Kick-off: left-hand dexterous robotic hand

We sell accessories for small robot arms from our catalogue, mostly to university labs and small automation shops. Customers keep asking for a five-finger hand that handles tools and objects made for people. We will build a left hand first, 1,000 a year.

What it must do
- Close each finger on its own, swing the thumb across the palm, and bend the thumb: six separate commands.
- Press with 10 N at each fingertip and 15 N at the thumb tip. A grip builds up within two seconds and may then be held for minutes.
- Keep its grip when the power fails, and carry 5 kg by a handle hooked over the four fingers.
- Survive 40 N on the pad of one outstretched finger, unpowered. People lean on these things.
- Close a finger or swing the thumb in 1 s, and bend the thumb in 2 s.
- Report the position and the force of each driven motion.

What it must fit
- The arm ends in a spigot 38 mm in diameter and 8 mm long, with four radial M3 threads at 90°, 4 mm above the mounting face.
- The arm's cable has a five-pin GX12 plug with 24 V, 2 A at most (48 W), and RS485.
- Length at most 240 mm from the mounting face to the longest fingertip. Palm at most 90 mm wide, without the thumb.
- Mass at most 650 g, because our arms carry little.

Where it works
- Dry rooms, 10 to 40 °C, on a bench.
- Labs have no press. They must be able to change a finger with hand tools.

Cost
- Works cost at most 1,800 euros at this volume, tooling included. Processes and suppliers are open.

The designer's answer:

**From the fingertip back to the drive**

The middle finger sets the loads. Its pad centre lies 71.9 mm from the knuckle axis, 40 mm of that beyond the middle joint. I couple the two joints, and near the open position the middle one turns 1.15 times as fast as the base. So 10 N at the pad ask 10 × (71.9 + 1.15 × 40) = 1,180 N mm.

A rod pushes a crank pin behind the knuckle axis. Its lever is 6.55 mm open, 7.6 mm half closed and 4.8 mm closed. Open, the rod needs 1,180 / 6.55 = 180 N. The 40 N overload makes 720 N. The 5 kg handle gives 12.3 N a finger, or 220 N with the load right out on the pads.

**Six drives, twelve joints**

A motor in each knuckle would be the direct way. A 10 mm planetary gearbox that suits a finger passes about 0.1 N m for a short time, a twelfth of what is needed. Twelve palm drives at an estimated 30 g each would add 180 g and break the mass limit. Cords would save mass, but they stretch and need retensioning by the customer.

I choose six linear drives in palm and thumb, with rigid bars that curl the outer joints. A crossed bar in each finger turns the middle joint through about 90° while the base turns 85°.

**A screw that locks itself**

Holding without power needs either brakes or a thread that cannot be driven back. Six brakes cost money and room. A No. 4-40 thread has a lead of 0.635 mm on a pitch diameter of 2.43 mm. It locks above a friction of 0.635 / (π × 2.43) × cos 30° = 0.072, and I expect 0.12 from hardened steel in greased bronze. A lead of 1 mm on the same diameter would be faster, but would lock only above 0.113, which is too close.

The price is torque: at that friction each newton of thrust takes 0.273 N mm.

**Motors against loads**

| Drive | Motor and reducer | Rod force, rated / at current limit | Needed |
|---|---|---|---|
| Finger | 10 × 20 mm, 33:1 | 140 / 285 N | 180 N |
| Thumb swing | 8 × 16 mm, 33:1 | 73 / 213 N | holds only |
| Thumb bend | 8 × 16 mm, 64:1 | 125 / 254 N | 163 N, estimated |

For a finger the working is 1.45 mN m × 33 × 0.8 / 0.273 = 140 N. The extra current flows only while a grip builds up, then the thread holds. Without load, the speed is 48,000 / 60 / 33 × 0.635 = 15.4 mm/s for a stroke of 10.3 mm.

Two thrust ball bearings hold the screw's collar. Its flat slides in the reducer of a finger drive and carries a spur gear in a thumb drive, so no thrust reaches the reducers. I size the push bearing for 8 kg on a fingertip, about twice the brief's load: 78.5 × 117.8 / 6.55 = 1,410 N, against a static rating of 1,550 N.

**Long drives for fingers, folded ones for the thumb**

A finger drive has everything in line and measures 77 mm from tail pivot to rod pin. Four lie side by side in the palm. The fingers fan out, so their tails are only 15 mm apart at the closest, and a body 11.4 mm wide just leaves a web between the bays.

The thumb's swing drive lies across the palm. An in-line unit would reach 87 mm extended, and its lugs would take it past the 90 mm limit. It would not fit the thumb's 56 mm first segment either. So both thumb drives carry the motor beside the screw, joined by two spur gears on 9 mm centres, and measure 44 mm retracted.

The cost aim decides the rest: all six drives share one lead screw, push rod, guide cap and set of thrust bearings.

**One set of finger bones**

Knuckle, near segment and far root are the same in all four fingers, 4,000 of each a year. Only the far segment and its rubber tip come in three lengths.

- The near segment is a hollow, curved body, so it is die-cast in A380, with a core from each end, then reamed.
- At the 40 N overload the rod's 720 N and the coupling bar's 40 × 40 / 3.16 = 506 N both push on the knuckle pin, 1,226 N in all. Straight in the cast ears, the pin would press with about 165 MPa, right at their yield. So each ear has a pressed 7075 bush, 5 mm across and bearing over 1.5 mm: 1,226 / (2 × 5 × 1.5) = 82 MPa.
- Knuckle and root are small and highly loaded: milled 7075.
- The bars are laser-cut phosphor bronze with reamed eyes, which run on hardened pins without bushes.
- Main pivots are 2.49 mm hardened pins in bronze bushes.
- Far segments are moulded in PC-ABS and bonded onto the roots.

Torsion springs at both joints take up the linkage's play.

**A thumb built round its drive**

The thumb's drive pushes a crank in the middle segment. Two long bars from the swinging bracket make the first segment bend with it, and a short bar curls the end. Two plates of hard-rolled 301 steel, 1.2 mm thick, carry side loads, because the covers outside them are only 1 mm plastic. The long bars are 1 mm thick and slender, so they run guided between drive and plate.

**Frame and skin**

The palm frame is milled from 6061. Casting would be cheaper per piece, but with 8 kg on an outer finger, twice the brief's load, I estimate 250 MPa in the frame. That is under 6061's yield of 276 MPa and well over that of A380, about 160 MPa.

Palm shell, back cover and wrist cover are moulded in PC-ABS, 1.6 mm thick, and stay out of the drives' load path, except that the back cover keeps the drives' tails down in their seats. A turned ring takes the arm's spigot.

**Sensing and leads**

Each drive has a resistive strip beside the rod for absolute position and a strain gauge on a 1.1 mm diaphragm at its tail. Its driver board lies beside the motor.

The main board, 62 × 20 mm, makes 8 V from 24 V and feeds six leads. No wire passes a finger joint. The thumb's lead crosses the swing axis inside the bracket and is tied to the yoke, so one 43 mm loop takes up all movement and both plugs lie still.

**Assembly and service**

Ring, fingers, main board and swing drive go onto the frame, then the wrist cover, palm shell, thumb and back cover. To change a finger, the back cover, the strip over the drives' tails, the thumb, palm shell and main board come off first. Two screws then free the finger with its drive. Nothing pressed is undone.

**Check against the brief**

- **Spigot, plug:** met, with a bore of 38 mm, 8.1 mm deep, four radial holes for M3 4.05 mm up, and a five-pin GX12 socket. The bore needs a sliding fit on its drawing, and the arm's pin order must be asked for.
- **Supply:** to be measured. Five drives stalled at their limits take about 4 A at 8 V, or 32 W before converter loss, of the 48 W.
- **Length, palm width:** met, 217.8 mm and 80.7 mm.
- **Mass:** met on an estimate of 578 g. That is above the 540 g I set as the specification, so I must raise that figure or save 38 g, and a hand must be weighed.
- **Six commands:** met. Swung fully out, the thumb meets the palm after 25° of its 35° bend.
- **Tip forces:** met by calculation for the two-second build-up, above the continuous rating; to be tested. The swing drive is not meant to lift loads sideways.
- **Speed:** 0.67 s for a finger, 0.7 s for the swing, about 1.5 s for the bend. Met by calculation, at the motors' no-load speed.
- **Holding without power, 5 kg:** met by calculation; test under vibration.
- **40 N on a finger:** not fully shown. The load puts 82 MPa in the cast ears against a yield of about 160, but the 0.03 mm press fit of their bushes must be added, and eased if the sum is too high. The knuckle pin, hollowed by its M1.6 threads, bends with 613 × 2.1 / 1.26 = 1,020 MPa, so its drawing must ask for 420 hardened to a yield of about 1,350. At 8 kg the pin could stay bent, and the ears and the crank pin's holes in the same casting would be right at their yield and could bruise, though the thrust bearings would survive. A finger must still bear the 40 N in a test.
- **Position and force signals:** provided; accuracy to be tested.
- **Finger change by hand tools:** met, but slow.
- **10 to 40 °C:** to be tested, for the main converter's heat.
- **Works cost:** not costed, so the 1,800 euros aren't shown; pieces, tooling and assembly must be priced before release. Shared drive parts, shared finger bones and the absence of brakes serve it.

Weak spots that stay open:
- The reducers are made to order and run at up to 48,000 rpm input, so the supplier must prove their life.
- A push on the back of an open fingertip is limited to 53 N by the smaller pull bearing. The brief names only the pad, so the buyer must say whether that will do.
- The stud that holds each finger drive's tail has a wall of only 0.5 mm round its thread; its stress from pull and screw preload has to be worked out.
- With the thumb tip blocked and the swing at its limit, I estimate 700 MPa at the plates' pin holes, against a yield of 965.
- The thumb's lead slides a little in the bracket, and its loop must be set within 1 mm.
- The main converter has little heat margin if loads are driven without pause in warm, still air. Its temperature at 40 °C must be calculated, and if it is too high the board needs a heat path to the frame.

design.py (build123d, millimetres) builds the pieces and their assembly, and ends with product, the parts list, where each made piece names the folder of its shop programs. Its other words: bodies: what moves as one, the first standing still; joins: how the copies of a body hold; joints: a tree, each at 0 in the pose drawn; loops: pins that close a linkage; couples: gears, screws, belts and cables; springs: their two ends; order: each copy with the way it comes from, and how far; show: about six seconds of the product at work; stands: false if it is held, hung or bolted down; mounted: what a wall, door or bench holds; part_of: the larger machine; carries: the load of its use; yearly: how many are made in a year; spec: the ratings, loads, sizes and flows of such a product; drives: what moves each axis; tools: tool points with their payload; harnesses: wires and cables with their ends, holds and runs, cut to length. Part 1 of 3:

FILE: design.py
"""Five-finger linkage hand, left: six linear servo actuators move twelve joints through rigid links."""

import functools
import math
from bisect import bisect
from itertools import accumulate

from build123d import *


ADD, CUT, KEEP = Mode.ADD, Mode.SUBTRACT, Mode.INTERSECT

# Every link has its hinge along x at the origin, its length along z and its back toward +y. Points on a link are (y, z).

# ---- Axes
FINGERS = {  # base axis x and z, fan angle, size of the far segment
    "index": (-27.3, 139, -2, "medium"),
    "middle": (-8, 139.5, 0, "long"),
    "ring": (11.3, 139.3, 3, "medium"),
    "little": (30.4, 138.2, 6, "short"),
}
FAR_LENGTH = {"long": 46.4, "medium": 43.5, "short": 37.5}
MID_JOINT = (-2.5, 31.9)
CRANK_PIN, TAIL = (6.5, -4.2), (5.5, -81)  # the actuator's pins on near segment and frame; the lever is longer open, where the tip load asks most, than closed
BAR_ANCHOR, BAR_HORN = (-4, -2.5), (2.7, -3.6)  # the coupling bar's pins on knuckle and far root
SWING_AXIS, THUMB_HEIGHT = (-20.5, -17), 64
THUMB_OUT = 195  # heading of the thumb when swung fully out
BEND_OFFSET = 11.3
THUMB_BASE, THUMB_MIDDLE, THUMB_END = 56, 22.7, 26.5
THUMB_REST = (-52, -11.5, 8)  # each open segment against the one before
THUMB_ANCHOR, THUMB_HORN = (-5, 7.5), (6.7, -2)  # the long bars' pins on bracket and middle segment
END_ANCHOR, END_HORN = (-4, 0), (7, -3.5)  # the short bar's pins on nose and end segment
THUMB_CRANK, THUMB_TAIL = (12.5, -3.6), (10.5, 6)  # the bend actuator's pins
SWING_LEVER, SWING_TAIL = (5, -6.5), (28.4, -11.5)  # the swing actuator's pins on bracket and frame (x, y)
TRAVEL = {**dict.fromkeys(FINGERS, 85), "thumb swing": 75, "thumb bend": 35}  # swung fully out, the thumb lies against the palm after 25 of its bend
POSE = {"index": 32, "middle": 4, "ring": 1, "little": 0, "thumb swing": 69, "thumb bend": 17.5}  # from fully open
RATINGS = {  # N m without end and at the driver's current limit, on each linkage's shortest lever, and degrees a second
    **dict.fromkeys(FINGERS, (0.67, 1.37, 126)),  # the rod gives 140 and 285 N; 10 N at the tip take 180 at most
    "thumb swing": (0.47, 1.36, 107),  # 73 and 213 N
    "thumb bend": (1.85, 3.8, 24),  # 125 and 254 N; 15 N at the tip take 163 at most
}

# ---- Skin. Rows: z, x0, x1, y0, y1, fullness in front and behind, y of the widest line
WALL, PAD, SLEEVE, THUMB_WALL, DRAFT = 1.6, 1.5, 0.85, 1, 1.5
SHUT_OFF = 3  # the lean of open edges, where the steel of a mould shuts on steel
PARTING, RING_HEIGHT, CUFF_TOP, SEAM = 2, 8.1, 53.9, 0.2
PALM_ROWS = [(z, x0, x1, y0, y1, front, back, PARTING) for z, x0, x1, y0, y1, front, back in [
    (6, -27.5, 27.5, -27.5, 27.5, 2.1, 1.95),
    (18, -27.5, 27.5, -27, 25.5, 2.1, 2),
    (36, -26, 26, -24.5, 19, 2.4, 2.6),
    (45, -29.5, 29.5, -24.8, 16.5, 2.8, 3.4),
    (55, -35.8, 35.6, -25.5, 15, 3.3, 4.6),
    (70, -38.5, 37.5, -25.5, 15, 3.3, 5),
    (79, -39, 38.2, -24.5, 15, 3.3, 5),
    (96, -39.7, 39.4, -15.2, 15, 5, 5),
    (124, -40.3, 40.4, -13.8, 15, 5, 5),
    (133, -39.6, 40.2, -12.6, 14.5, 5, 5),
    (143, -38.2, 39.8, -10.8, 13, 5, 5)]]
CROWN = [(45, 130.5, 0), (27, 137, 30), (-27, 138.3, 30), (-45, 133.5, 0)]  # the palm's top at the parting: x, z, radius
LEDGE, LEDGE_TILT = [(-20, 129.9), (-7.5, 130.4), (4, 140)], 2  # the ledge that the closed fingers lie over, falling toward the little finger
FIN_FLARE = 2.2
BACK_EDGE, BACK_BLEND = [(0, 140.5), (10.5, 139), (16.5, 132)], 6  # the bevel under the knuckles
VALLEYS, VALLEY_FLOOR, VALLEY_R = (-17.6, 1.6, 20.8), [(15.6, 125), (10.6, 141)], 10  # between the knuckles: x, (y, z) at both ends, radius
GATE_LAND = (VALLEYS[0], 138.2)  # a flat for the back cover's gate, down between the first two knuckles: x, z
RIM_POCKETS = [(-36, 106), (35.7, 99), (-34, 65), (33, 64)]  # inside the palm shell's rim: inner x, z
SCOOP_ROWS = [(-8, -23, 54.2, 84, 10), (-15, -15, 53.7, 96, 17), (-21, -9.7, 53.3, 100, 20), (-30, -7.5, 52.7, 102, 21)]  # y, inner x, bottom, top, corner
THUMB_WINDOW, SCOOP_BLEND = (-29, -13.3, 54.6, 77), 1.6
PAD_OUTLINE = [(-6.5, 57.3, 1), (34.4, 56.6, 3), (37.4, 80, 100), (39.8, 126.4, 1.5), (4, 128.4, 200), (-38.8, 129.8, 1.5), (-38.2, 100, 1.5), (-6.5, 99, 22)]
PAD_LEVEL, PAD_FLARE, PAD_BLEND = -10, 1, 1  # the outline holds at this y; its outer edge stands square to the palm's side
SOCKET_Z, SOCKET_SEAT, SOCKET_PINS, DISH_BLEND = 26, 18.5, 2.5, 1.5
DISH_Z, DISH_ROWS = 29.5, [(0, 11.6, 11.2), (11.5, 21, 14.6)]  # round the socket: height over its seat, half width, half length


def digit_rows(fullness, *rows):
    """Rows for a segment that is symmetric across its width, from (z, width, front, back)."""
    return [(z, -width / 2, width / 2, front, back, fullness, fullness, (front + back) / 2) for z, width, front, back in rows]


NEAR_ROWS = digit_rows(2.9, (-9, 13.8, -7.7, 9.2), (0, 14.6, -7.7, 9.6), (9, 15, -7.5, 9.6), (20, 14.7, -7.8, 8.5), (30, 14.4, -8.4, 6.9), (33.5, 14, -8.4, 6.4), (37.5, 11.8, -7.8, 4.6))
EAR_R, EAR_GAP = 4.2, 0.3  # the round ears of the middle joint
NEAR_SIDE = [(-7.3, -7.3, 7), (8.6, -7.3, 2.6), (11, 0), (11, 38), (4, 33.7, 5), (1.5, 33.2, 0.4), (0.2, 36.1, 3.2), (-6.7, 36.1, EAR_R), (-6.7, 28.2, 1), (-10, 25.6), (-10, 8), (-7.3, 5)]
NEAR_BARE = [  # what the sleeve leaves bare at foot and head
    [(-12, -12), (13, -12), (13, 1.2), (5, 5.6, 6), (-12, 9)],
    [(-12, 21), (-5.8, 26.8, 2), (-1.9, 27.5, 3), (1.3, 32.1, 2), (4.2, 32.5, 5), (13, 37.9), (13, 42), (-12, 42)]]
NEAR_OVAL, OVAL_FLOOR = [(6.9, 9, 5.5), (6.3, 22, 30), (3.8, 30.6, 3)], [(6.2, 8), (5, 33)]  # the bare oval on the back: its half as (x, z), and its floor
FAR_ROWS = [(1, 11.4, -5.6, 6.6), (4.5, 13, -6.6, 8.1), (15, 11.4, -9, 4.8), (24, 11, -9.4, 1.8), (32, 11.4, -13.2, -1.2), (40, 10.2, -15.2, -5.4),
            (44, 8.8, -15.2, -8.4), (45.8, 6, -14.3, -10.6), (46.4, 2, -13.3, -12.2)]  # the middle finger's
FAR_ROOT, FAR_LEAN = 6, 0.6  # shorter fingers lose length above this height, and lean less
FAR_FOOT = [(-12, 7.4), (-4, 6.2), (-1.5, 4.55, 2), (2.8, 4.55, 4), (4.4, 1.7, 0.4), (6.4, 2.1, 4), (10, 4.6)]
DOME_R, DOME_HALF, DOME_BLEND, DOME_END, DOME_GAP = 6.7, 4.7, 2.9, -2, 0.2  # the far segment's rounded knuckle, which rolls in the near segment's mouth
NAIL_LINE, PAD_START, BONE_END = 31, 6.5, 41
COVER_HALF = 9.4
COVER_ROWS = [(-7, -11.5, 17.2, 5, 5), (8, -12.6, 18.7, 7.4, 6), (28, -11.6, 20.2, 8.4, 8.2), (47, -9.2, 21.4, 4.2, 6.7), (56, -7.2, 21.1, 3.4, 6.6), (65, -6, 19.3, 3.4, 6.6)]  # z, front, back and their radii
CREASE = [(-6.3, -2, 0.2), (0.3, 17, 0.2), (4.6, 34, -0.05)]  # the step that runs out along the thumb cover's side: y, z, depth
HEEL, HEEL_START = [(2.5, -4.4), (27, 7.8)], 5.4  # the cover's closed foot
HOOD_TOP = 63.8  # the hood laps the middle segment's back, and hides the rod end
HOOD_EDGE = [(4.4, HOOD_TOP + 1), (6.7, 58, 14), (7.5, 51.2, 4), (10, 48.8)]  # x, z
COVER_SIDE = [(-17, 17), (-5.8, 4.8, 3), (-4.4, -4.4, 3.6), (*HEEL[0], 4), HEEL[1], (27, HOOD_TOP), (16, HOOD_TOP), (16.8, 48.3, 3), (5, 49.7, 12), (-2.5, 52.4, 3), (-6, 54.2), (-17, 53.6)]
MIDDLE_ROWS = digit_rows(3.5, (-13, 17.4, -8.6, 19.8), (0, 17.2, -8, 19.5), (10, 16.2, -6.8, 16.7), (20, 15, -5.6, 13.6), (28, 14.2, -5, 11.6))
MIDDLE_SIDE = [(-10, 5.4), (-4.4, 2.2, 1), (-3.4, -3.4, 3.3), (5, -5.4), (12, -12.6, 2), (16.3, -7, 7), (16.9, -1.7, 1.4), (24, -1.2), (24, 20), (5, 21.6, 2), (3, 26.6, 3), (-3.8, 26.6, 3), (-3.8, 20.6, 0.8), (-10, 19)]
CHEEK_STEP = [(-10, -2.8), (1, -3.3), (7.6, -5, 4), (24, -4.6), (24, -15), (-10, -15)]  # below this line the cheeks are thinner, and slide under the cover
MIDDLE_BARE = [
    [(-12, -15), (26, -15), (26, 14), (14.6, 12.2, 3), (10.4, 7.4, 4), (4, 4.4, 5), (-2, 6, 4), (-12, 5.6)],
    [(-12, 17.6), (3, 17.6, 4), (6, 19.6, 3), (26, 18.6), (26, 30), (-12, 30)]]
END_ROWS = digit_rows(2.7, (-2, 13.4, -4.2, 11.4), (6, 13.2, -4.8, 9.8), (15, 12.8, -6, 7.2), (22, 11.4, -5.4, 5), (25, 8.8, -3.8, 3.7), (26.1, 5.6, -2.2, 2.3), (THUMB_END, 2, -0.6, 1))
END_FOOT = [(-8, 4.6), (2.4, 4.4), (4.6, 2.2), (6, -0.6), (14, -1.6)]
MIDDLE_ROOM = digit_rows(3.5, (-14, 15.2, -7.6, 18.6), (0, 14.8, -7, 18.1), (3.5, 13.8, -6.4, 17.4), (6, 12.7, -5.3, 16.4), (10, 12.2, -4.7, 14.7), (16.5, 11.4, -3.9, 12.4))
BONE_ROWS = [(3, 10, -4.9, 4.6), (15, 9.2, -7.2, 2.6), (24, 8.4, -7.8, 0.2), (31, 7.6, -8.9, -2.4), (35, 6.6, -10.2, -6), (BONE_END, 5.4, -11.6, -8.6)]  # under the fingertip

# ---- Pivots and fasteners
FORMED, FORMED_PITCH = 1.05, 0.25  # the hole for a thread-forming M1.2 screw
PITCH = {1.6: 0.35, 2: 0.4, 2.5: 0.45, 3: 0.5, 6: 0.5}
PIN, PIN_PLAY, PIN_THREAD, PIN_LEAD_IN = 2.5, 0.01, 4, 0.35
PIN_LENGTHS = {"Tail pin": 10.2, "Finger pin": 12.6, "Cover spacer": 9, "Thumb pin": 16.4}
DOWEL, TIGHT, FREE = 2, -0.01, 0.03  # reamed under for a light press that needs no compound, over for a running fit
PIN_BORE = PIN - PIN_PLAY + FREE  # every pivot is hardened steel in greased bronze
BUSH_D, BUSH_LENGTH, HEAD_RECESS = 3.5, 2, 3.5
EAR_BUSH_D, EAR_BUSH_LENGTH = 5, 1.8  # spread the knuckle pin's load in the near segment's cast ears: 82 MPa with 40 N on the pad
UPPER_PIN, UPPER_BUSH_D = 3, 4  # the swing axis: the lower seats are reamed through the upper ones
BAR_T, BAR_EYE, BAR_WAIST, BAR_SLOT = 2, 4, 2.2, 2.6

# ---- Fingers, inside
KNUCKLE_HEAD, KNUCKLE_SLOT, KNUCKLE_FOOT, KNUCKLE_FRONT, KNUCKLE_BACK = 8.6, 4.5, 11, -6, 5
KNUCKLE_END, KNUCKLE_STEP, KNUCKLE_NECK, KNUCKLE_FLOOR = -25, -11.8, -9, -1.5
KNUCKLE_SCREWS, KNUCKLE_DOWEL = [(-3, -21), (3, -21)], (0, -16.5)  # the screws hold the heel down, with 160 N each at the current limit; the dowel takes the rod's thrust
KNUCKLE_SCREW_SEAT = -7.8  # their heads are sunk into the palm side of the frame
KNUCKLE_SIDE = [(KNUCKLE_FRONT, -10), (2.4, -10), (2.4, -5), (3, -2), (3, 3, 2.9), (-1.6, 3, 2.9), (KNUCKLE_FRONT, -1.4, 2)]
HORN_WINDOW = [(1, 29.4), (0.2, 28.3)]  # under the sleeve: the way in for the far root's dowel
COILS = {  # wire, mean radius, turns, and degrees of preload: the two in an open finger give 7.7 N mm, against 6.5 of its weight
    **dict.fromkeys(("Finger spring", "Index spring"), (0.45, 2.05, 8, 90)),
    **dict.fromkeys(("Curl spring", "Index curl spring"), (0.3, 1.85, 6, 80)),
    "Thumb spring": (0.4, 1.8, 4, 36),
}
COIL_GAP = 0.02
ROOT_WIDTH, TANG_END, TANG_LEAN = 6.6, 17, 11
TANG_STEP, TANG_WIDTH = 10, 4.8  # narrower under the fingertip, which leaves the shortest segment a wall of 1
ROOT_SIDE = [(-3.3, -2.2, 3), (3.1, -6.4, 2), (5.7, -3.4, 2), (3.1, 0.8, 3), (-0.4, TANG_END, 1), (-4, TANG_END, 1), (-2.5, 4.6, 2), (-3.3, 1.6, 3)]

# ---- Thumb, inside
BRACKET_HALF, BRACKET_HUB, BRACKET_LOW, BRACKET_HIGH = 5.8, 3.9, -6.5, 9.8
BRACKET_SIDE = [(-10, BRACKET_LOW), (7, BRACKET_LOW, 3), (14.8, -3, 3), (14.8, 2.5, 3), (9.5, 5.5, 2.5), (8.7, BRACKET_HIGH, 2), (-10, BRACKET_HIGH)]
LEVER_Z, LEVER_HALF, LEAD_WAY = -3.5, 3, (0.8, 6.8)
PLATE_IN, PLATE_T, LONG_BAR_T = 7, 1.2, 1
NOSE_PIN, NOSE_DOWEL = (-3.4, 49), (0.6, 47.9)  # both are pressed through the nose and both plates, so the nose cannot rock
COVER_SCREWS, COVER_SEAT = [(18.6, 47.4), (16, 5.8)], 6.4  # they draw the halves together on two spacers
PLATE_SCREWS, PLATE_OUT = [(0, 0), NOSE_PIN], PLATE_IN + PLATE_T  # they bear on the plates, and their heads lie sunk in the covers
PLATE_SIDE = [(-3.3, -4.6, 3), (13.4, 4, 2.8), (11, 38, 10), (2.7, 49.8, 1.5), (-0.4, 51.3, 2), (-5.7, 51.3, 2.2), (-3.5, 10, 20)]
NOSE_HALF, NOSE_GAP, NOSE_FORK = 4.7, 2.7, 51.4
NOSE_FOOT = [(-5.7, 46), (1.8, 46), (2.7, 49.4)]  # clear of the long bars
BONE_SIDE = [(-3.3, -2.8, 3.2), (9.4, -6.2, 2), (7.4, 4, 10), (2.2, 22, 2), (-2.4, 22, 2)]
CRANK_EYE, CRANK_NECK, CRANK_FORK = 5, 4.7, 9.2
STUD_LENGTH, STUD_END, STUD_SEAT = 4.6, PLATE_IN + 0.2, PIN - 0.03
YOKE_SPAN, YOKE_LUG, YOKE_FOOT, YOKE_RELIEF = (54.9, 76.6), 3.8, 3.2, 0.4
YOKE_OUTLINE = [(-28.2, 48.3, 2), (-9.5, 48.3, 2), (-9.5, 56, 1), (-13.4, 58.5, 3.1), (-13.4, 83.2, 3), (-20.2, 83.2, 3), (-20.2, 79.7), (-24.3, 76.6), (-28.2, 60, 3)]
YOKE_TIE, TIE_SLOT, TIE_WAY = (-15.7, 74.4), (1.6, 3.6), 1.4  # a slot in the foot and a way behind its edge leave a bridge that the thumb's lead is tied to
YOKE_SCREWS, YOKE_DOWELS = [(-24.6, 51.7), (-13, 51.7), (-16.8, 79.8)], [(-18.8, 51.7), (-15.4, 60)]  # the dowels take the rod's thrust, the screws the thumb's moment
FORK_SCREWS, FORK_DOWEL, FORK_FOOT = [(14, 52), (25.5, 52)], (19.8, 51.6), 2
RINGS = {  # bore, outside and length; a bush has its reamer run through again once it is pressed in
    "Bush": (PIN_BORE, BUSH_D + 0.02, BUSH_LENGTH), "Upper swing bush": (UPPER_PIN + FREE, UPPER_BUSH_D + 0.02, BUSH_LENGTH),
    "Bend bush": (PIN_BORE, BUSH_D + 0.02, BUSH_LENGTH), "Tail spacer": (PIN + 0.1, 5, 4.4),
    "Spring sleeve": (PIN_BORE, 3.3, KNUCKLE_SLOT - 0.2),
    "Ear bush": (PIN, EAR_BUSH_D + 0.02, EAR_BUSH_LENGTH),
}
FLANGES = {"Bend bush": (5, PLATE_IN - BRACKET_HALF - 0.05)}  # across and thick

# ---- Actuators: z along the rod from the tail pivot, a finger's driver board toward -y, the thumb's toward +y
THREAD_D, LEAD = 2.845, 25.4 / 40  # No. 4-40 UNC, hardened, in a bronze nut with MoS2 grease: at a friction of 0.12, 0.273 N mm give 1 N; it locks itself from 0.072
REDUCERS = {"Reducer": (33, 8.2, "Finger"), "Swing reducer": (33, 8.2, "Thumb"), "Slow reducer": (64, 10.5, "Thumb")}  # ratio, length and motor, whose diameter it has
REDUCER_TORQUE = {"Reducer": (50, 100), "Swing reducer": (25, 60), "Slow reducer": (60, 120)}  # mN m without end and briefly; two stages pass 80% together, three 70%
MOTOR_SIZE = {"Finger": (10, 20), "Thumb": (8, 16)}
MOTOR_AMPS, CURRENT_LIMIT = {"Finger": 0.95, "Thumb": 0.5}, {"Finger": 1.9, "Thumb": 1.4}
MOTOR_BORE = {kind: d + 0.1 for kind, (d, _) in MOTOR_SIZE.items()}
REDUCER_THREAD, REDUCER_NOSE = 6, {"Finger": 2, "Thumb": 1.5}
OUTPUT_BORE, OUTPUT_BUSH_D = 4.3, 4.8  # the bronze bush in a reducer's nose
BODY_HALF, BODY_BELLY, BODY_CORNER = 5.7, -8.1, 1.2
SNOUT_HALF, SNOUT_BELLY = 4.3, -6.2
CAP_HALF, CAP_START, CAP_END, DIAPHRAGM = 6, 5.2, 9.5, 1.1  # the diaphragm stays elastic to 1500 N, which is 8 kg on a fingertip
MOTOR_SPLIT, HOUSING_SPLIT, SHOULDER, SHOULDER_BLEND = 31.5, 40.4, 45.8, 1
RIBS, SCORE_LINE = [18.5 + 2.1 * k for k in range(6)], 15.6
TIE_RODS, TIE_LENGTH, TIE_ENGAGED, TIE_NUT = [(4.2, 4.2), (-4.2, -4.2)], 40, 3, 1.3
CAP_SCREWS = [(x, y) for x in (-3.1, 3.1) for y in (3.1, -5)]
INLINE_SEAT, FOLDED_SEAT = 45.9, 12.9  # the middle of the screw's collar
THRUST_BEARINGS = {"Push": (9, 3.6), "Pull": (7, 2.5)}  # behind the collar and before it: outside and height
THRUST_RATING = {"Push": 1550, "Pull": 950}  # N at rest, on nine balls of 2 and ten of 1.5; 8 kg on an open fingertip push with 1410
SHIM, SHIM_D, END_FLOAT = 0.2, 6, 0.01  # room behind the collar; stack and seat of each actuator are gauged, and a shim is picked to leave this float
COLLAR, LAND, LAND_BORE = 0.5, 4.4, 4.4  # from the seat: half the collar, and the front of the land that the pull bearing lies on
THRUST_FACE = -COLLAR - SHIM - THRUST_BEARINGS["Push"][1]
SCREW_D, SCREW_NECK, COLLAR_D, SCREW_FLAT, SCREW_TAIL, THREAD_START, SCREW_END = 3, 2, 5.8, 1.1, 8, 4.3, 19.1
JOURNAL, DRIVE_PLAY, GEAR_FIT = SCREW_D - 0.01, 0.04, -0.03  # g6 in the bearings; the flat slides in the reducer and is pressed into the brass gear
ROD_D, ROD_START, NUT_END, ROD_TIP, ROD_FLANGE = 5, 4.7, 19.6, 24.6, 1.5  # from the seat, retracted
RELIEF, GUIDE_END, GUIDE_CAP = 1.1, 16.8, 3.2
GUIDE_D, KEYWAY, KEYWAY_FLOOR, KEY_TOP = 6.2, 3, -5.2, -3.9
ROD_END, EYE_T = {"Finger": 6.3, "Thumb": 6.5}, {"Finger": 3, "Thumb": 2.6}
EYE_D, EYE_GAP, ROD_END_STUD = 4.4, EYE_T["Thumb"] + 0.2, 4.5
DRIVER_HALF, DRIVER_T, DRIVER_TOP, THROAT, FLEX = 4.75, 0.8, 6.2, 2.2, 0.15
DRIVER_BACK = DRIVER_TOP + DRIVER_T
TWIN_HALF, TWIN_END, LID_T, GEAR_CASE_START, TAIL_LUG = 5.7, 38, 0.5, 3, 5
TWIN_START, REDUCER_WALL, BEARING_PLATE_T = FOLDED_SEAT + THRUST_FACE, REDUCER_NOSE["Finger"] + 0.5, REDUCER_NOSE["Thumb"]
FLEX_GROOVE, FLEX_GROOVE_WIDTH, FLEX_GROOVE_DEPTH = 13, 2.5, 0.25  # round the twin housing: the position strip's tail is bonded in it, away from the gears
MODULE, TEETH, GEAR_WIDTH, BACKLASH = 0.3, 30, 2, 0.03
GEAR_FACE, PINION_SHAFT = GEAR_WIDTH - SCREW_TAIL, 3.4
TWIN_PITCH = MODULE * TEETH
TWIN_TOP = TWIN_PITCH - BODY_BELLY
GEAR_CASE_SCREWS = [(x, y) for x in (-4.4, 4.4) for y in (4.5, -4.7)]
LID_SCREWS, HEAD_SEAT, CASE_HEAD_SEAT = [(4.4, 5.8), (-4.4, 5.8)], 1, 0.7
DRIVER_SPAN = {"Finger": (CAP_END + 0.1, HOUSING_SPLIT - 0.6), "Thumb": (TWIN_START + 0.1, TWIN_END - 0.1)}
LEAD_Z = {"Finger": 20, "Thumb": 22}  # where the lead meets the driver board
MOTOR_PADS, FLEX_LAP = {"Finger": 10.8, "Thumb": 36.7}, 2
WINDOWS = {  # over the board's back, where lead and flex tails are soldered once the case is shut, and then potted: half width, from, to
    "Motor housing": [(2.6, CAP_END - 2, CAP_END + 4), (3.7, LEAD_Z["Finger"] - 2.2, LEAD_Z["Finger"] + 5.2)],
    "Reducer housing": [(2.6, HOUSING_SPLIT - 4.5, HOUSING_SPLIT + 2)],
    "Twin housing": [(4.5, TWIN_START - 2, LEAD_Z["Thumb"] + 4.5), (2.6, TWIN_END - 3, TWIN_END + 2)],
}
TAIL_D, TAIL_WIDTH, TAIL_BALL, TAIL_BALL_WIDTH = 8, 3, 5.6, 3.6

# ---- Palm, inside
MOUNT_D, RING_D, RING_HOLE, RING_RECESS = 38, 52, 3.5, 6
RING_SPIGOT, RING_TOP, FRAME_FOOT = 46, 13, 11.5
FRAME_FRONT, FRAME_WEB, FRAME_RIB, FRAME_BACK, BAY_HALF = -9, -2.8, 5, 7, 6.4
FRAME_OUTLINE = [(-19, FRAME_FOOT), (19, FRAME_FOOT), (19, 41.5, 6), (28.8, 49.5, 3), (31.4, 56, 3), (32.7, 80), (35.3, 110), (35.3, 120.5, 6), (36.3, 126.6, 0.5), (-34.8, 128.6, 1),
                 (-35, 110), (-33.7, 77), (-33.2, 61, 3), (-29, 49.5, 3), (-19, 41.5, 6)]  # a rib runs up both sides of every knuckle's seat
STEM_TOP, BEAM_TOP, KNUCKLE_BEAM = 48, 61.4, 113
RIB_DIP, RIB_CREST = (71.4, 105.6), 6
REBATE_X, REBATE_DEPTH = 35, 1.5  # under the little finger's outer rib, clear of the palm shell's rounded side
FOOT_SCREWS = [(x, y) for x in (-9, 9) for y in (-5, 3)]
CUFF_SCREWS = [(x, z) for x in (-15, 15) for z in (17, 43)]
SHELL_SEAT, COVER_SCREW_LENGTH = -0.5, 12
SHELL_SCREWS = [  # from the back, through the frame into the palm shell: x, z, y of the boss and of the head
    (-17.3, 120, FRAME_FRONT, SHELL_SEAT), (19.4, 120, FRAME_FRONT, SHELL_SEAT), (0.2, 84, FRAME_WEB, FRAME_RIB), (16.6, 84, FRAME_WEB, FRAME_RIB)]
BACK_SCREWS, BACK_SEAT = [(-37.2, 122), (37.5, 120), (-35.9, 76.5), (35, 79.5)], 8
STRIP_PEGS, STRIP_Y, STRIP_T = [(-16.6, 56.6), (-0.5, 58), (14.5, 58)], 8, 1.5
BOARD_OUTLINE, BOARD_Y, BOARD_T = (-31, 31, 92.5, 112.5), -6.1, 1
BOARD_SOCKETS = {"supply": 8.4, "index": -26, "middle": -6, "ring": 8.8, "little": 25.6, "thumb bend": -16, "thumb swing": 23.6}  # J1 to J7 along the lower edge
BOARD_SCREWS = [(-17.1, 108.5), (18.5, 108.5)]


# ---- Sketches and features. Those with a mode work on the part being built.
def across(axis, at):
    """The sketch plane square to an axis; it shows (y, z), (x, z) or (x, y)."""
    return {"x": Plane.YZ.offset(at), "y": Plane.XZ.offset(-at), "z": Plane.XY.offset(at)}[axis]


def outline(*corners):
    """A polygon; a third number rounds that corner."""
    with BuildSketch() as sketch:
        Polygon(*[corner[:2] for corner in corners], align=None)
        for a, b, radius in (corner for corner in corners if len(corner) == 3 and corner[2]):
            fillet(sketch.vertices().sort_by_distance((a, b, 0))[0], radius)
    return sketch.sketch


def oblong(a0, a1, b0, b1, radius=0):
    return outline((a0, b0, radius), (a1, b0, radius), (a1, b1, radius), (a0, b1, radius))


def discs(d, *centres):
    with BuildSketch() as sketch:
        with Locations(*(centres or [(0, 0)])):
            Circle(d / 2)
    return sketch.sketch


def prism(sketch, axis, start, end, mode=ADD):
    extrude(across(axis, start) * sketch, end - start, dir=[float(axis == name) for name in "xyz"], mode=mode)


def holes(d, centres, axis, start, end):
    prism(discs(d, *centres), axis, start, end, CUT)


def taper(axis, *sections, mode=ADD):
    """A ruled loft through (place, sketch) pairs."""
    loft([across(axis, at) * sketch for at, sketch in sections], ruled=True, mode=mode)


def drafted(sketch, half, mode=ADD, draft=DRAFT):
    """A side outline drawn out both ways from the parting at x = 0."""
    extrude(Plane.YZ * sketch, half, both=True, taper=draft, mode=mode)


def spun(*points, mode=ADD):
    """A body of revolution about z from (diameter, z)."""
    revolve(Plane.XZ * outline(*[(d / 2, z) for d, z in points]), Axis.Z, mode=mode)


def tapped(size, centres, axis, mouth, depth):
    """Blind threads, with the tap drill's run-out under them; a negative depth goes against the axis."""
    holes(size, centres, axis, mouth, mouth + depth)
    holes(size - PITCH[size], centres, axis, mouth, mouth + depth + math.copysign(3 * PITCH[size], depth))


def turned(point, angle):
    c, s = math.cos(math.radians(angle)), math.sin(math.radians(angle))
    return point[0] * c - point[1] * s, point[0] * s + point[1] * c


def shifted(point, by):
    return point[0] + by[0], point[1] + by[1]


# ---- Sculpted bodies
def section_of(row, lean, side):
    """Two half superellipses that meet on the widest line and lean in from it; side keeps only the back (1) or the front (-1)."""
    z, x0, x1, y0, y1, front, back, mid = row
    centre, half, spans, edges = (x0 + x1) / 2, (x1 - x0) / 2, 16 if side else 10, []
    for high, power in ((y1 - mid, back), (y0 - mid, front)):
        inward, turns = lean * abs(high), [k * math.pi / 400 for k in range(401)]
        rise = [math.sin(t) ** (2 / power) if 0 < k < 400 else 0 for k, t in enumerate(turns)]
        fine = [(centre + (half - inward * r) * math.copysign(abs(math.cos(t)) ** (2 / power), math.cos(t)), mid + high * r) for t, r in zip(turns, rise)]
        run = [0, *accumulate(map(math.dist, fine, fine[1:]))]
        spots = [(bisect(run, s := run[-1] * k / spans) - 1, s) for k in range(1, spans)]
        points = [fine[0], *([a + (b - a) * (s - run[i]) / (run[i + 1] - run[i]) for a, b in zip(fine[i], fine[i + 1])] for i, s in spots), fine[-1]]
        ways = [Vector(-inward, way * high).normalized() * (run[-1] / spans) for way in (1, -1)]
        edges.append(Edge.make_spline([Vector(x, y, z) for x, y in points], ways, parameters=list(range(spans + 1)), scale=False))
    return Wire([edges[side < 0], Edge.make_line((x0, mid, z), (x1, mid, z))] if side else edges)


def evened(rows, count=22):
    """Rows at even steps, on curves that pass through the given ones and never overshoot them."""
    steps = [math.hypot(b[0] - a[0], max(abs(v - u) for u, v in zip(a[1:5], b[1:5]))) for a, b in zip(rows, rows[1:])]
    rates = [[(v - u) / h for u, v in zip(a, b)] for a, b, h in zip(rows, rows[1:], steps)]
    slopes = [rates[0], *([2 * p * q / (p + q) if p * q > 0 else 0 for p, q in zip(a, b)] for a, b in zip(rates, rates[1:])), rates[-1]]
    for i in range(count):
        s, k = i * sum(steps) / (count - 1), 0
        while k < len(steps) - 1 and s > steps[k]:
            s, k = s - steps[k], k + 1
        t, h = s / steps[k], steps[k]
        yield [(1 + 2 * t) * (1 - t) ** 2 * a + t * (1 - t) ** 2 * h * p + t * t * (3 - 2 * t) * b + t * t * (t - 1) * h * q
               for a, b, p, q in zip(rows[k], rows[k + 1], slopes[k], slopes[k + 1])]


def skin(rows, wall=0.0, side=0):
    """A smooth solid through rows. With a wall it lies that far inside, and runs past the ends and the parting."""
    inner = []
    for k, row in enumerate(rows):
        a, b = rows[max(k - 1, 0)], rows[min(k + 1, len(rows) - 1)]
        edges = [row[i] + wall * math.hypot(1, (b[i] - a[i]) / (b[0] - a[0])) * (1 if i % 2 else -1) for i in range(1, 5)]
        past = 0.5 * (wall > 0)
        inner.append((row[0] + past * ((k == len(rows) - 1) - (k == 0)), *edges, row[5], row[6], row[7] - side * past))
    return Solid.make_loft([section_of(row, math.tan(math.radians(DRAFT)) * abs(side), side) for row in evened(inner)])


def finger_base(name):
    x, z, fan, _ = FINGERS[name]
    return Pos(x, 0, z) * Rot(0, fan, 0)


def on_palm(name, x, z, radius=0):
    """A corner given beside a finger's centre line, as (x, z, radius) on the palm."""
    return *shifted(turned((x, z), -FINGERS[name][2]), FINGERS[name][:2]), radius


# ---- Palm shells. Each moulding is its outer form less the room that the core makes.
def palm_limits(low, high=None, wall=0.0):
    """Trims the part to the heights between low and high, or the crown, with draft from the parting."""
    def front_view(inset):
        top = [(45, high - inset), (-45, high - inset)] if high else [(x, z - wall - 5 * inset, r) for x, z, r in CROWN]
        return outline((-45, low + inset), (45, low + inset), *top)
    taper("y", (PARTING - 32, front_view(0.35)), (PARTING, front_view(0)), (PARTING + 32, front_view(0.35)), mode=KEEP)


def below(line, wall=0.0):
    """What lies under a line of the side view, tilted like the knuckles."""
    with BuildPart() as zone:
        prism(outline((-40, 0), (-40, line[0][1] - 1 - wall), *[(y, z - wall) for y, z in line], (40, line[-1][1] - wall), (40, 0)), "x", -60, 60)
    return zone.part.rotate(Axis((0, 0, LEDGE[1][1]), (0, 1, 0)), LEDGE_TILT)


def scooped_skin(wall, blend):
    """The palm's front, less the hollow that the thumb swings in, with that hollow's rim rounded."""
    shares = zip(SCOOP_ROWS, (1, 0.75, 0.5, 0), (0.5, 0.7, 0.9, 1))
    with BuildPart() as palm:
        add(skin(PALM_ROWS, wall, -1))
        loft([across("y", y + wall * deep) * outline((-70, low - wall), (x + wall * wide, low - wall), (x + wall * wide, high + wall * wide, r + wall * wide), (-70, high + wall * wide))
              for (y, x, low, high, r), deep, wide in shares], mode=CUT)
        fillet([edge for edge in outer_face(palm).edges() if edge in palm.edges(Select.LAST)], blend)
    return palm.part


def cones(d, centres, start, end, mode, draft=1.0):
    """Bosses or cored holes along y, d across at start and opening toward end."""
    for centre in centres:
        base = Plane((centre[0], start, centre[1]), x_dir=(0, 0, 1), z_dir=(0, end - start, 0))
        add(Solid.make_cone(d / 2, d / 2 + abs(end - start) * math.tan(math.radians(draft)), abs(end - start), base), mode=mode)


def valleys(wall=0.0):
    for x in VALLEYS:
        taper("z", *[(z, discs(2 * (VALLEY_R + wall), (x, y + VALLEY_R))) for y, z in VALLEY_FLOOR], mode=CUT)


def outer_face(form):
    return form.faces().sort_by(SortBy.AREA)[-1]


def finger_gap(name, half, floor, flare=0.0):
    """The flare leaves a tapering fin toward each neighbouring finger."""
    left, right = (half + flare * (name != outer) for outer in ("index", "little"))
    return outline(*[on_palm(name, x, z) for x, z in ((-half, floor), (half, floor), (right, 8), (-left, 8))])


@functools.cache
def palm_shell_form():
    with BuildPart() as form:
        add(scooped_skin(0, SCOOP_BLEND))
        palm_limits(RING_HEIGHT + SEAM)
        add(below(LEDGE), mode=KEEP)
        x0, x1, z0, z1 = THUMB_WINDOW
        lean = 25 * math.tan(math.radians(SHUT_OFF))
        taper("y", (-5, oblong(x0, x1, z0, z1, 1)), (-30, oblong(x0 - lean, x1 + lean, z0 - lean, z1 + lean, 1 + lean)), mode=CUT)
    return form.part


@functools.cache
def palm_shell_room():
    with BuildPart() as room:
        add(scooped_skin(WALL, WALL / 2))
        palm_limits(0, wall=WALL)
        add(below(LEDGE, 1.1 * WALL), mode=KEEP)
        for x, z, seat, head in SHELL_SCREWS:
            cones(3.8, [(x, z)], seat, -30, CUT, 0.6)
            cones(1.25, [(x, z)], head - COVER_SCREW_LENGTH - 0.55, seat + 0.4, ADD, 0.6)
        cones(3.8, BACK_SCREWS, PARTING, -30, CUT, 0.6)
        cones(1.25, BACK_SCREWS, BACK_SEAT - COVER_SCREW_LENGTH - 0.55, PARTING + 0.4, ADD, 0.6)
        for x, z in RIM_POCKETS:
            out = math.copysign(1, x)
            taper("y", (PARTING, oblong(x, x + 6 * out, z - 3.2, z + 3.2)), (-30, oblong(x - 0.4 * out, x + 6 * out, z - 3.6, z + 3.6)), mode=CUT)
            taper("y", (PARTING + 0.3, oblong(x + 1.2 * out, x + 2.2 * out, z - 2, z + 2)), (-3, oblong(x + 1.3 * out, x + 2.1 * out, z - 1.9, z + 1.9)))
        for x in (-8, 8):  # ribs that bear on the frame's stem
            taper("y", (FRAME_FRONT, oblong(x - 0.55, x + 0.55, 14, 21)), (-30, oblong(x - 0.8, x + 0.8, 13.7, 21.3)), mode=CUT)
        for name in FINGERS:
            taper("y", (-8.4, finger_gap(name, 7.7, -8.3, FIN_FLARE)), (PARTING + 0.4, finger_gap(name, 7.9, -8.5, FIN_FLARE)))
            taper("y", (-6.5, finger_gap(name, KNUCKLE_FOOT / 2 + 0.3, -13)), (PARTING + 0.3, finger_gap(name, KNUCKLE_FOOT / 2 + 0.5, -13.2)))
    return room.part


def moulding(form, room):
    with BuildPart() as shell:
        add(form)
        add(room, mode=CUT)
    return shell.part


def make_palm_shell():
    return moulding(palm_shell_form(), palm_shell_room())


@functools.cache
def back_cover_form():
    with BuildPart() as form:
        add(skin(PALM_ROWS, side=1))
        palm_limits(CUFF_TOP + SEAM)
        add(below(BACK_EDGE), mode=KEEP)
        fillet(outer_face(form).edges().sort_by_distance((0, *BACK_EDGE[-1]))[0], BACK_BLEND)
        valleys()
        x, top = GATE_LAND
        taper("y", (PARTING, oblong(x - 1.4, x + 1.4, top - 1, top)), (PARTING + 2, oblong(x - 1.3, x + 1.3, top - 1, top - 0.05)))
        cones(HEAD_RECESS, BACK_SCREWS, BACK_SEAT, 20, CUT)
        cones(1.8, BACK_SCREWS, PARTING - 1, BACK_SEAT + 1, CUT, 0.6)
    return form.part


@functools.cache
def back_cover_room():
    with BuildPart() as room:
        add(skin(PALM_ROWS, WALL, 1))
        palm_limits(0, wall=WALL)
        add(below(BACK_EDGE, 1.4 * WALL), mode=KEEP)
        valleys(WALL)
        for name in ("index", "little"):  # room for the shoulders of the outer actuators
            taper("y", (10, bay(name, 6.4, -58, -32, 1)), (12.75, bay(name, 5.2, -55, -34, 1)))
        cones(3.8, BACK_SCREWS, PARTING, 20, CUT)
        cones(5.4, BACK_SCREWS, BACK_SEAT - 1.4, 20, CUT)
        for x, z in STRIP_PEGS:  # ribs that keep the tail strip down
            taper("y", (STRIP_Y + STRIP_T, oblong(x - 0.5, x + 0.5, z - 2, z + 2)), (16, oblong(x - 0.6, x + 0.6, z - 2.1, z + 2.1)), mode=CUT)
        for name in FINGERS:
            arch = outline((-7.9, PARTING - 0.4), (7.9, PARTING - 0.4), (7.7, 11.1, 3.5), (-7.7, 11.1, 3.5))
            loft([finger_base(name) * (across("z", z) * arch) for z in (-11, 4)], ruled=True)
    return room.part


def make_back_cover():
    return moulding(back_cover_form(), back_cover_room())


def dish(wall=0.0):
    """Cuts the oval hollow that the socket stands in."""
    sections = []
    for height, wide, long in DISH_ROWS:
        with BuildSketch(mode=Mode.PRIVATE) as oval, Locations((0, DISH_Z)):
            Ellipse(long + 0.8 * wall, wide + 0.6 * wall, rotation=90)
        sections.append(across("y", SOCKET_SEAT - wall + height) * oval.sketch)
    loft(sections, mode=CUT)


@functools.cache
def wrist_cover_form():
    with BuildPart() as form:
        add(skin(PALM_ROWS, side=1))
        palm_limits(RING_HEIGHT + SEAM, CUFF_TOP)
        dish()
        fillet(outer_face(form).inner_wires()[0].edges(), DISH_BLEND)
        prism(socket_section(0.2), "y", SOCKET_SEAT - WALL, SOCKET_SEAT + 1, CUT)
    return form.part


@functools.cache
def wrist_cover_room():
    with BuildPart() as room:
        add(skin(PALM_ROWS, WALL, 1))
        dish(WALL)
        cones(4.4, CUFF_SCREWS, FRAME_BACK, 30, CUT, 0.6)
        cones(1.65, CUFF_SCREWS, FRAME_BACK + 7, FRAME_BACK - 1, ADD, 0.6)
    return room.part


def make_wrist_cover():
    return moulding(wrist_cover_form(), wrist_cover_room())


@functools.cache
def palm_pad_form():
    with BuildPart() as form:
        add(skin(PALM_ROWS, -PAD, -1))
        taper("y", *[(y, outline(*[(x + (x > 30) * PAD_FLARE * (PAD_LEVEL - y), z, r) for x, z, r in PAD_OUTLINE])) for y in (-28, -3)], mode=KEEP)
        fillet(outer_face(form).edges(), PAD_BLEND)
    return form.part


def make_palm_pad():
    return moulding(palm_pad_form(), skin(PALM_ROWS, side=-1))


# ---- Segments with a sleeve
def bare_zones(zones):
    with BuildPart() as bare:
        for corners in zones:
            prism(outline(*corners), "x", -12, 12)
    return bare.part


def near_bare():
    with BuildPart() as bare:
        prism(outline(*NEAR_OVAL, *[(-x, z, radius) for x, z, radius in reversed(NEAR_OVAL)]), "y", 0, 12)
        prism(outline(*OVAL_FLOOR, *[(13, z) for _, z in reversed(OVAL_FLOOR)]), "x", -12, 12, KEEP)
        add(bare_zones(NEAR_BARE))
    return bare.part


def recessed(rows, bare, side):
    """A segment's outer form, sunk where its sleeve lies."""
    with BuildPart() as form:
        add(skin(rows))
        add(bare, mode=KEEP)
        add(skin(rows, SLEEVE))
        drafted(outline(*side), 10, KEEP)
    return form.part


def sleeve_form(rows, bare):
    return moulding(skin(rows), bare)


def pivot_holes(centres, pin):
    """A reamed hole for a pivot pin, and a recess for the screw at each of its ends."""
    holes(PIN, centres, "x", -12, 12)
    for side in (-1, 1):
        holes(HEAD_RECESS, centres, "x", side * PIN_LENGTHS[pin] / 2, side * 12)


@functools.cache
def near_cores():
    """The two cores that hollow the near segment: from the knuckle and from the middle joint."""
    fork, root, eye, meet = KNUCKLE_HEAD / 2 + 0.1, ROOT_WIDTH / 2 + 0.1, EYE_T["Finger"] / 2 + 0.1, 24
    with BuildPart() as lower:
        taper("z", (-14, oblong(-fork - 0.2, fork + 0.2, -12.2, 3.8)), (7, oblong(-fork, fork, -12, 3.5)))
        taper("z", (6.6, oblong(-3.7, 3.7, -5.5, 3.4, 1.5)), (meet, oblong(-3.2, 3.2, -5.2, 3.1, 1.5)))
        taper("z", (-14, oblong(-eye - 0.2, eye + 0.2, 3, 12.2)), (CRANK_PIN[1] + EYE_D / 2 + 0.5, oblong(-eye, eye, 3, 12)))
    with BuildPart() as upper:
        taper("z", (meet, oblong(-root, root, -5.5, 4.3, 0.5)), (44, oblong(-root - 0.2, root + 0.2, -5.7, 4.5, 0.5)))
        taper("z", (27.6, oblong(-root - 0.1, root + 0.1, -12, -1)), (44, oblong(-root - 0.3, root + 0.3, -12.2, -0.8)))
        wide, back, floor = DOME_HALF + DOME_GAP, MID_JOINT[0] + DOME_R + DOME_GAP, MID_JOINT[1] + DOME_END - 2 * DOME_GAP
        taper("z", *[(z, outline((-wide - more, MID_JOINT[0] + EAR_R - 0.4 - more), (wide + more, MID_JOINT[0] + EAR_R - 0.4 - more), (wide + more, back + more, DOME_BLEND), (-wide - more, back + more, DOME_BLEND)))
                     for z, more in ((floor, 0), (44, 0.2))])
    return lower.part, upper.part


@functools.cache
def near_form():
    with BuildPart() as form:
        add(recessed(NEAR_ROWS, near_bare(), NEAR_SIDE))
        with BuildSketch(Plane.YZ):
            SlotCenterPoint(*HORN_WINDOW, 2.2)
        extrude(amount=9, both=True, taper=-1, mode=CUT)
    return form.part


def make_near_segment():
    with BuildPart() as near:
        add(near_form())
        add(near_cores(), mode=CUT)
        pivot_holes([MID_JOINT], "Finger pin")
        holes(EAR_BUSH_D + TIGHT, [(0, 0)], "x", -12, 12)  # for the bushes that hold the knuckle pin
        holes(DOWEL + TIGHT, [CRANK_PIN], "x", -12, 12)
    return near.part


def make_near_sleeve():
    return moulding(sleeve_form(NEAR_ROWS, near_bare()), skin(NEAR_ROWS, SLEEVE))


# ---- Far segments
def far_point(size, y, z):
    """A point of the middle finger's far segment, on a finger of that size."""
    share, above = (FAR_LENGTH[size] - FAR_ROOT) / (FAR_LENGTH["long"] - FAR_ROOT), max(z - FAR_ROOT, 0)
    return y + above * (1 - share) * FAR_LEAN, z - above * (1 - share)


def far_skin(size, rows):
    return skin(digit_rows(2.6, *[(far_point(size, 0, z)[1], width, far_point(size, front, z)[0], far_point(size, back, z)[0]) for z, width, front, back in rows]))


def fingertip_zone(size):
    at = functools.partial(far_point, size)
    return outline(at(-25, PAD_START), at(-8.8, PAD_START), (*at(-2.6, PAD_START + 5.5), 5), (*at(-4.6, NAIL_LINE - 2.5), 2), at(14, NAIL_LINE + 8.5), (14, 60), (-25, 60))


def knuckle_dome():
    """Round about the middle joint, so that the back of a bent finger stays shut; its front lies along the tang and passes the ears."""
    front = [turned((EAR_R + EAR_GAP, z), TANG_LEAN) for z in (4, DOME_END - 0.9)]
    with BuildPart() as dome:
        prism(discs(2 * DOME_R), "x", -DOME_HALF, DOME_HALF)
        fillet(dome.edges().filter_by(GeomType.CIRCLE), DOME_BLEND)
        drafted(outline(*front, (9, DOME_END), (9, front[0][1])), 6, KEEP)
    return dome.part


@functools.cache
def far_form(size):
    with BuildPart() as form:
        add(far_skin(size, FAR_ROWS))
        prism(fingertip_zone(size), "x", -9, 9, CUT)
        add(far_skin(size, BONE_ROWS))
        drafted(outline(*FAR_FOOT, (10, 50), (-20, 50)), 9, KEEP)
        add(knuckle_dome())
    return form.part

def far_socket(size):
    """The room for the root's tang, cored on toward the nail."""
    half, tip, end = ROOT_WIDTH / 2, TANG_WIDTH / 2, far_point(size, 0, NAIL_LINE - 1)[1]
    drift = (end - TANG_END) * math.tan(math.radians(TANG_LEAN))
    with BuildPart() as socket:
        taper("z", (-7, oblong(-half - 0.3, half + 0.3, -0.75, 6.25)), (2, oblong(-half - 0.18, half + 0.18, -2.22, 4.35)))
        taper("z", (2, oblong(-half - 0.18, half + 0.18, -2.22, 2.96)), (TANG_STEP + 0.1, oblong(-half - 0.1, half + 0.1, -3.3, 1.2)))
        taper("z", (TANG_STEP + 0.1, oblong(-tip - 0.15, tip + 0.15, -3.3, 1.2)), (TANG_END, oblong(-tip - 0.08, tip + 0.08, -4.1, -0.3)))
        taper("z", (TANG_END, oblong(-2, 2, -3.6, -0.6)), (end, oblong(-1.6, 1.6, -2.8 - drift, -1.3 - drift)))
        taper("z", (2, oblong(-1.6, 1.6, 1.6, 3.9)), (TANG_STEP, oblong(-1.4, 1.4, 0, 2.1)))
    return socket.part


def make_far_segment(size):
    return moulding(far_form(size), far_socket(size))


def fingertip_form(size):
    with BuildPart() as form:
        add(far_skin(size, FAR_ROWS))
        prism(fingertip_zone(size), "x", -9, 9, KEEP)
    return form.part


def make_fingertip(size):
    return moulding(fingertip_form(size), far_skin(size, BONE_ROWS))


# ---- Thumb covers
def cover_skin(side, wall=0.0):
    """One half: a flat side over the plate, rounded toward front and back."""
    half, past, sections = COVER_HALF - wall, 0.5 * (wall > 0), []
    lean = half * math.tan(math.radians(DRAFT))
    for z, front, back, front_r, back_r in evened(COVER_ROWS, 14):
        corners = [(-past, front + wall, 0), (half, front + wall + lean, front_r - wall), (half, back - wall - lean, back_r - wall), (-past, back - wall, 0)]
        sections.append((across("z", z) * outline(*[(side * x, y, r) for x, y, r in corners[::side]])).wire())
    return Solid.make_loft(sections)


@functools.cache
def thumb_cover_form(side):
    with BuildPart() as form:
        add(cover_skin(side))
        drafted(outline(*COVER_SIDE), 11, KEEP, SHUT_OFF)
        prism(outline(*[(side * x, *rest) for x, *rest in (*HOOD_EDGE, (10, HOOD_TOP + 1))][::side]), "y", 14, 24, CUT)
        loft([across("z", z) * outline(*[(side * (COVER_HALF - depth + rise), y + run) for rise, run in ((0, 0), (0.8, 1.6), (0.8, -22))]) for y, z, depth in CREASE], mode=CUT)
        holes(HEAD_RECESS, PLATE_SCREWS, "x", side * PLATE_OUT, side * 12)
        holes(1.8, COVER_SCREWS, "x", side * PIN_LENGTHS["Cover spacer"] / 2, side * 12)
        holes(HEAD_RECESS, COVER_SCREWS, "x", side * COVER_SEAT, side * 12)
    return form.part


@functools.cache
def thumb_cover_room(side):
    spacer = PIN_LENGTHS["Cover spacer"] / 2
    with BuildPart() as heel:
        drafted(outline(*[(y, z + 1.15 * THUMB_WALL) for y, z in HEEL], (27, 70), (-20, 70), (-20, -9), (HEEL[0][0], -9)) + oblong(-10, HEEL_START, -9, 5), 11, draft=SHUT_OFF)
    with BuildPart() as room:
        add(cover_skin(side, THUMB_WALL))
        add(heel.part, mode=KEEP)
        prism(oblong(-14, 7, -10, CREASE[-1][1]), "x", side * (PLATE_OUT + 0.05), side * 12, CUT)  # backs the crease
        holes(5.4, [*PLATE_SCREWS, THUMB_TAIL], "x", side * PLATE_OUT, side * 12)  # pads that lie on the plate
        holes(4.9, COVER_SCREWS, "x", side * spacer, side * 12)
        prism(discs(PIN + 0.1, *COVER_SCREWS), "x", 0, side * spacer)
    return room.part


def make_thumb_cover(side):
    return moulding(thumb_cover_form(side), thumb_cover_room(side))


@functools.cache
def thumb_middle_form():
    with BuildPart() as form:
        add(recessed(MIDDLE_ROWS, bare_zones(MIDDLE_BARE), MIDDLE_SIDE))
        for side in (-1, 1):
            prism(outline(*CHEEK_STEP), "x", side * PLATE_OUT, side * 10, CUT)
    return form.part


@functools.cache
def thumb_middle_cores():
    gap, meet = ROOT_WIDTH / 2 + 0.1, MIDDLE_ROOM[-1][0]
    with BuildPart() as lower:
        add(skin(MIDDLE_ROOM))
        for side in (-1, 1):  # pads that carry the horn's pin, and ribs that guide the nose
            taper("z", (-15, oblong(side * (PLATE_IN + 0.14), side * 9, 0, 16)), (6, oblong(side * (PLATE_IN - 0.06), side * 9, 0, 16.3)), mode=CUT)
            taper("z", (-3, oblong(side * (NOSE_HALF + 0.25), side * 9, -2.4, 2.3)), (17, oblong(side * (NOSE_HALF + 0.05), side * 9, -2.6, 2.5)), mode=CUT)
    with BuildPart() as upper:
        taper("z", (meet, oblong(-gap, gap, -3.85, 10.7)), (34, oblong(-gap - 0.17, gap + 0.17, -4.05, 10.9)))
    return lower.part, upper.part


def make_thumb_middle():
    with BuildPart() as middle:
        add(thumb_middle_form())
        add(thumb_middle_cores(), mode=CUT)
        pivot_holes([(0, 0), THUMB_HORN], "Thumb pin")
        pivot_holes([(0, THUMB_MIDDLE)], "Finger pin")
    return middle.part


def make_thumb_sleeve():
    return moulding(sleeve_form(MIDDLE_ROWS, bare_zones(MIDDLE_BARE)), skin(MIDDLE_ROWS, SLEEVE))


def thumb_tip_zone():
    return outline((-14, END_FOOT[0][1]), *END_FOOT, (20, END_FOOT[-1][1]), (20, 40), (-14, 40))


def thumb_tip_form():
    with BuildPart() as form:
        add(skin(END_ROWS))
        prism(thumb_tip_zone(), "x", -9, 9, KEEP)
    return form.part


def thumb_bone_blank():
    with BuildPart() as blank:
        prism(outline(*BONE_SIDE), "x", -ROOT_WIDTH / 2, ROOT_WIDTH / 2)
    return blank.part


def make_thumb_tip():
    return moulding(thumb_tip_form(), thumb_bone_blank())


# ---- Wrist and frame
def make_wrist_ring():
    with BuildPart() as ring:
        spun((MOUNT_D + 1, 0), (RING_D - 0.8, 0), (RING_D, 0.4), (RING_D, RING_HEIGHT), (RING_SPIGOT, RING_HEIGHT), (RING_SPIGOT, RING_TOP - 0.5),
             (RING_SPIGOT - 1, RING_TOP), (0, RING_TOP), (0, RING_HEIGHT), (MOUNT_D, RING_HEIGHT), (MOUNT_D, 0.5))
        prism(oblong(-30, 30, FRAME_FRONT - 0.05, FRAME_BACK + 0.05), "z", FRAME_FOOT, RING_TOP, CUT)  # locates the frame
        for axis in "xy":
            holes(RING_HOLE, [(0, RING_HEIGHT / 2)], axis, -30, 30)
            for side in (-1, 1):
                holes(RING_RECESS, [(0, RING_HEIGHT / 2)], axis, side * (RING_D / 2 - 3.5), side * 30)
        with Locations(*[Pos(x, y, RING_HEIGHT) * Rot(180, 0, 0) for x, y in FOOT_SCREWS]):
            CounterSinkHole(1.7, 3.4, 5, 90)
    return ring.part


def bay(name, half, low, high, radius):
    """A pocket along a finger's centre line."""
    return outline(*[on_palm(name, x, z, radius) for x, z in ((-half, low), (half, low), (half, high), (-half, high))])


def under_knuckles(*points):
    return [on_palm(name, *point)[:2] for name in FINGERS for point in points]


def make_palm_frame():
    with BuildPart() as frame:
        prism(outline(*FRAME_OUTLINE), "y", FRAME_FRONT, FRAME_BACK)
        prism(oblong(-40, 40, BEAM_TOP, 130), "y", RIB_CREST, FRAME_BACK, CUT)
        prism(oblong(-40, 40, *RIB_DIP), "y", FRAME_RIB, FRAME_BACK, CUT)
        prism(oblong(-40, 40, STEM_TOP, KNUCKLE_BEAM), "y", FRAME_FRONT, FRAME_WEB, CUT)
        prism(oblong(REBATE_X, 40, KNUCKLE_BEAM, 130), "y", FRAME_FRONT, FRAME_FRONT + REBATE_DEPTH, CUT)
        prism(discs(5, *BOARD_SCREWS), "y", BOARD_Y, FRAME_WEB)
        prism(oblong(-9, 9, 23, 42, 4), "y", FRAME_FRONT, FRAME_BACK, CUT)  # way for the supply wires
        for name in FINGERS:
            prism(bay(name, BAY_HALF, TAIL[1] + 3, KNUCKLE_END - 2, 2.1), "y", FRAME_FRONT, FRAME_BACK, CUT)
            prism(bay(name, KNUCKLE_FOOT / 2 + 0.05, KNUCKLE_END - 7.5, 0, 2.1), "y", KNUCKLE_FRONT, FRAME_BACK, CUT)
            prism(bay(name, 2.4, TAIL[1] - 4.6, TAIL[1] + 6, 1.3), "y", TAIL[0] - 2.5, FRAME_BACK, CUT)
            prism(bay(name, TAIL_D / 2 + 1.3, TAIL[1] - TAIL_WIDTH / 2 - 0.02, TAIL[1] + TAIL_WIDTH / 2 + 0.02, 1.3), "y", TAIL[0] - TAIL_D / 2, FRAME_BACK, CUT)
        holes(2.7, under_knuckles(*KNUCKLE_SCREWS), "y", FRAME_FRONT, KNUCKLE_FRONT)
        holes(4.8, under_knuckles(*KNUCKLE_SCREWS), "y", FRAME_FRONT, KNUCKLE_SCREW_SEAT)
        holes(DOWEL + FREE, under_knuckles(KNUCKLE_DOWEL), "y", FRAME_FRONT, KNUCKLE_FRONT)
        holes(2.5, YOKE_SCREWS, "y", FRAME_FRONT, FRAME_BACK)
        holes(DOWEL + FREE, [*YOKE_DOWELS, FORK_DOWEL], "y", FRAME_FRONT, FRAME_BACK)
        holes(2.4, CUFF_SCREWS, "y", FRAME_FRONT, FRAME_BACK)
        holes(4.6, CUFF_SCREWS, "y", FRAME_FRONT, FRAME_BACK - 3.5)
        holes(2, STRIP_PEGS, "y", FRAME_FRONT, FRAME_BACK)
        tapped(2, FORK_SCREWS, "y", FRAME_WEB, 5)
        tapped(2, BOARD_SCREWS, "y", BOARD_Y, 5)
        holes(1.9, [screw[:2] for screw in SHELL_SCREWS], "y", FRAME_FRONT, FRAME_BACK)
        holes(HEAD_RECESS, [screw[:2] for screw in SHELL_SCREWS[:2]], "y", SHELL_SEAT, FRAME_BACK)
        tapped(3, FOOT_SCREWS, "z", FRAME_FOOT, 7.5)
    return frame.part


def make_tail_strip():
    """Keeps the four tail bearings down in their seats."""
    chord, foot = math.sqrt((TAIL_D / 2) ** 2 - (STRIP_Y - TAIL[0]) ** 2), CUFF_TOP + 2 * SEAM
    with BuildPart() as strip:
        prism(outline((-31, foot, 1), (29.5, foot, 1), (29.5, 59, 1), *[on_palm(name, x, TAIL[1] + 3) for name in reversed(FINGERS) for x in (5, -5)], (-31, 60, 1)), "y", STRIP_Y, STRIP_Y + STRIP_T)
        for name in FINGERS:
            prism(bay(name, chord, TAIL[1] - 1.6, TAIL[1] + 1.6, 0), "y", STRIP_Y, STRIP_Y + STRIP_T, CUT)
        prism(discs(3.4, *STRIP_PEGS), "y", FRAME_BACK, STRIP_Y)
        prism(discs(1.8, *STRIP_PEGS), "y", FRAME_BACK - 3, FRAME_BACK)  # locate it on the frame
    return strip.part


def make_main_board():
    with BuildPart() as board:
        prism(oblong(*BOARD_OUTLINE, 1), "z", 0, BOARD_T)
        holes(2.2, BOARD_SCREWS, "z", 0, BOARD_T)
    return board.part
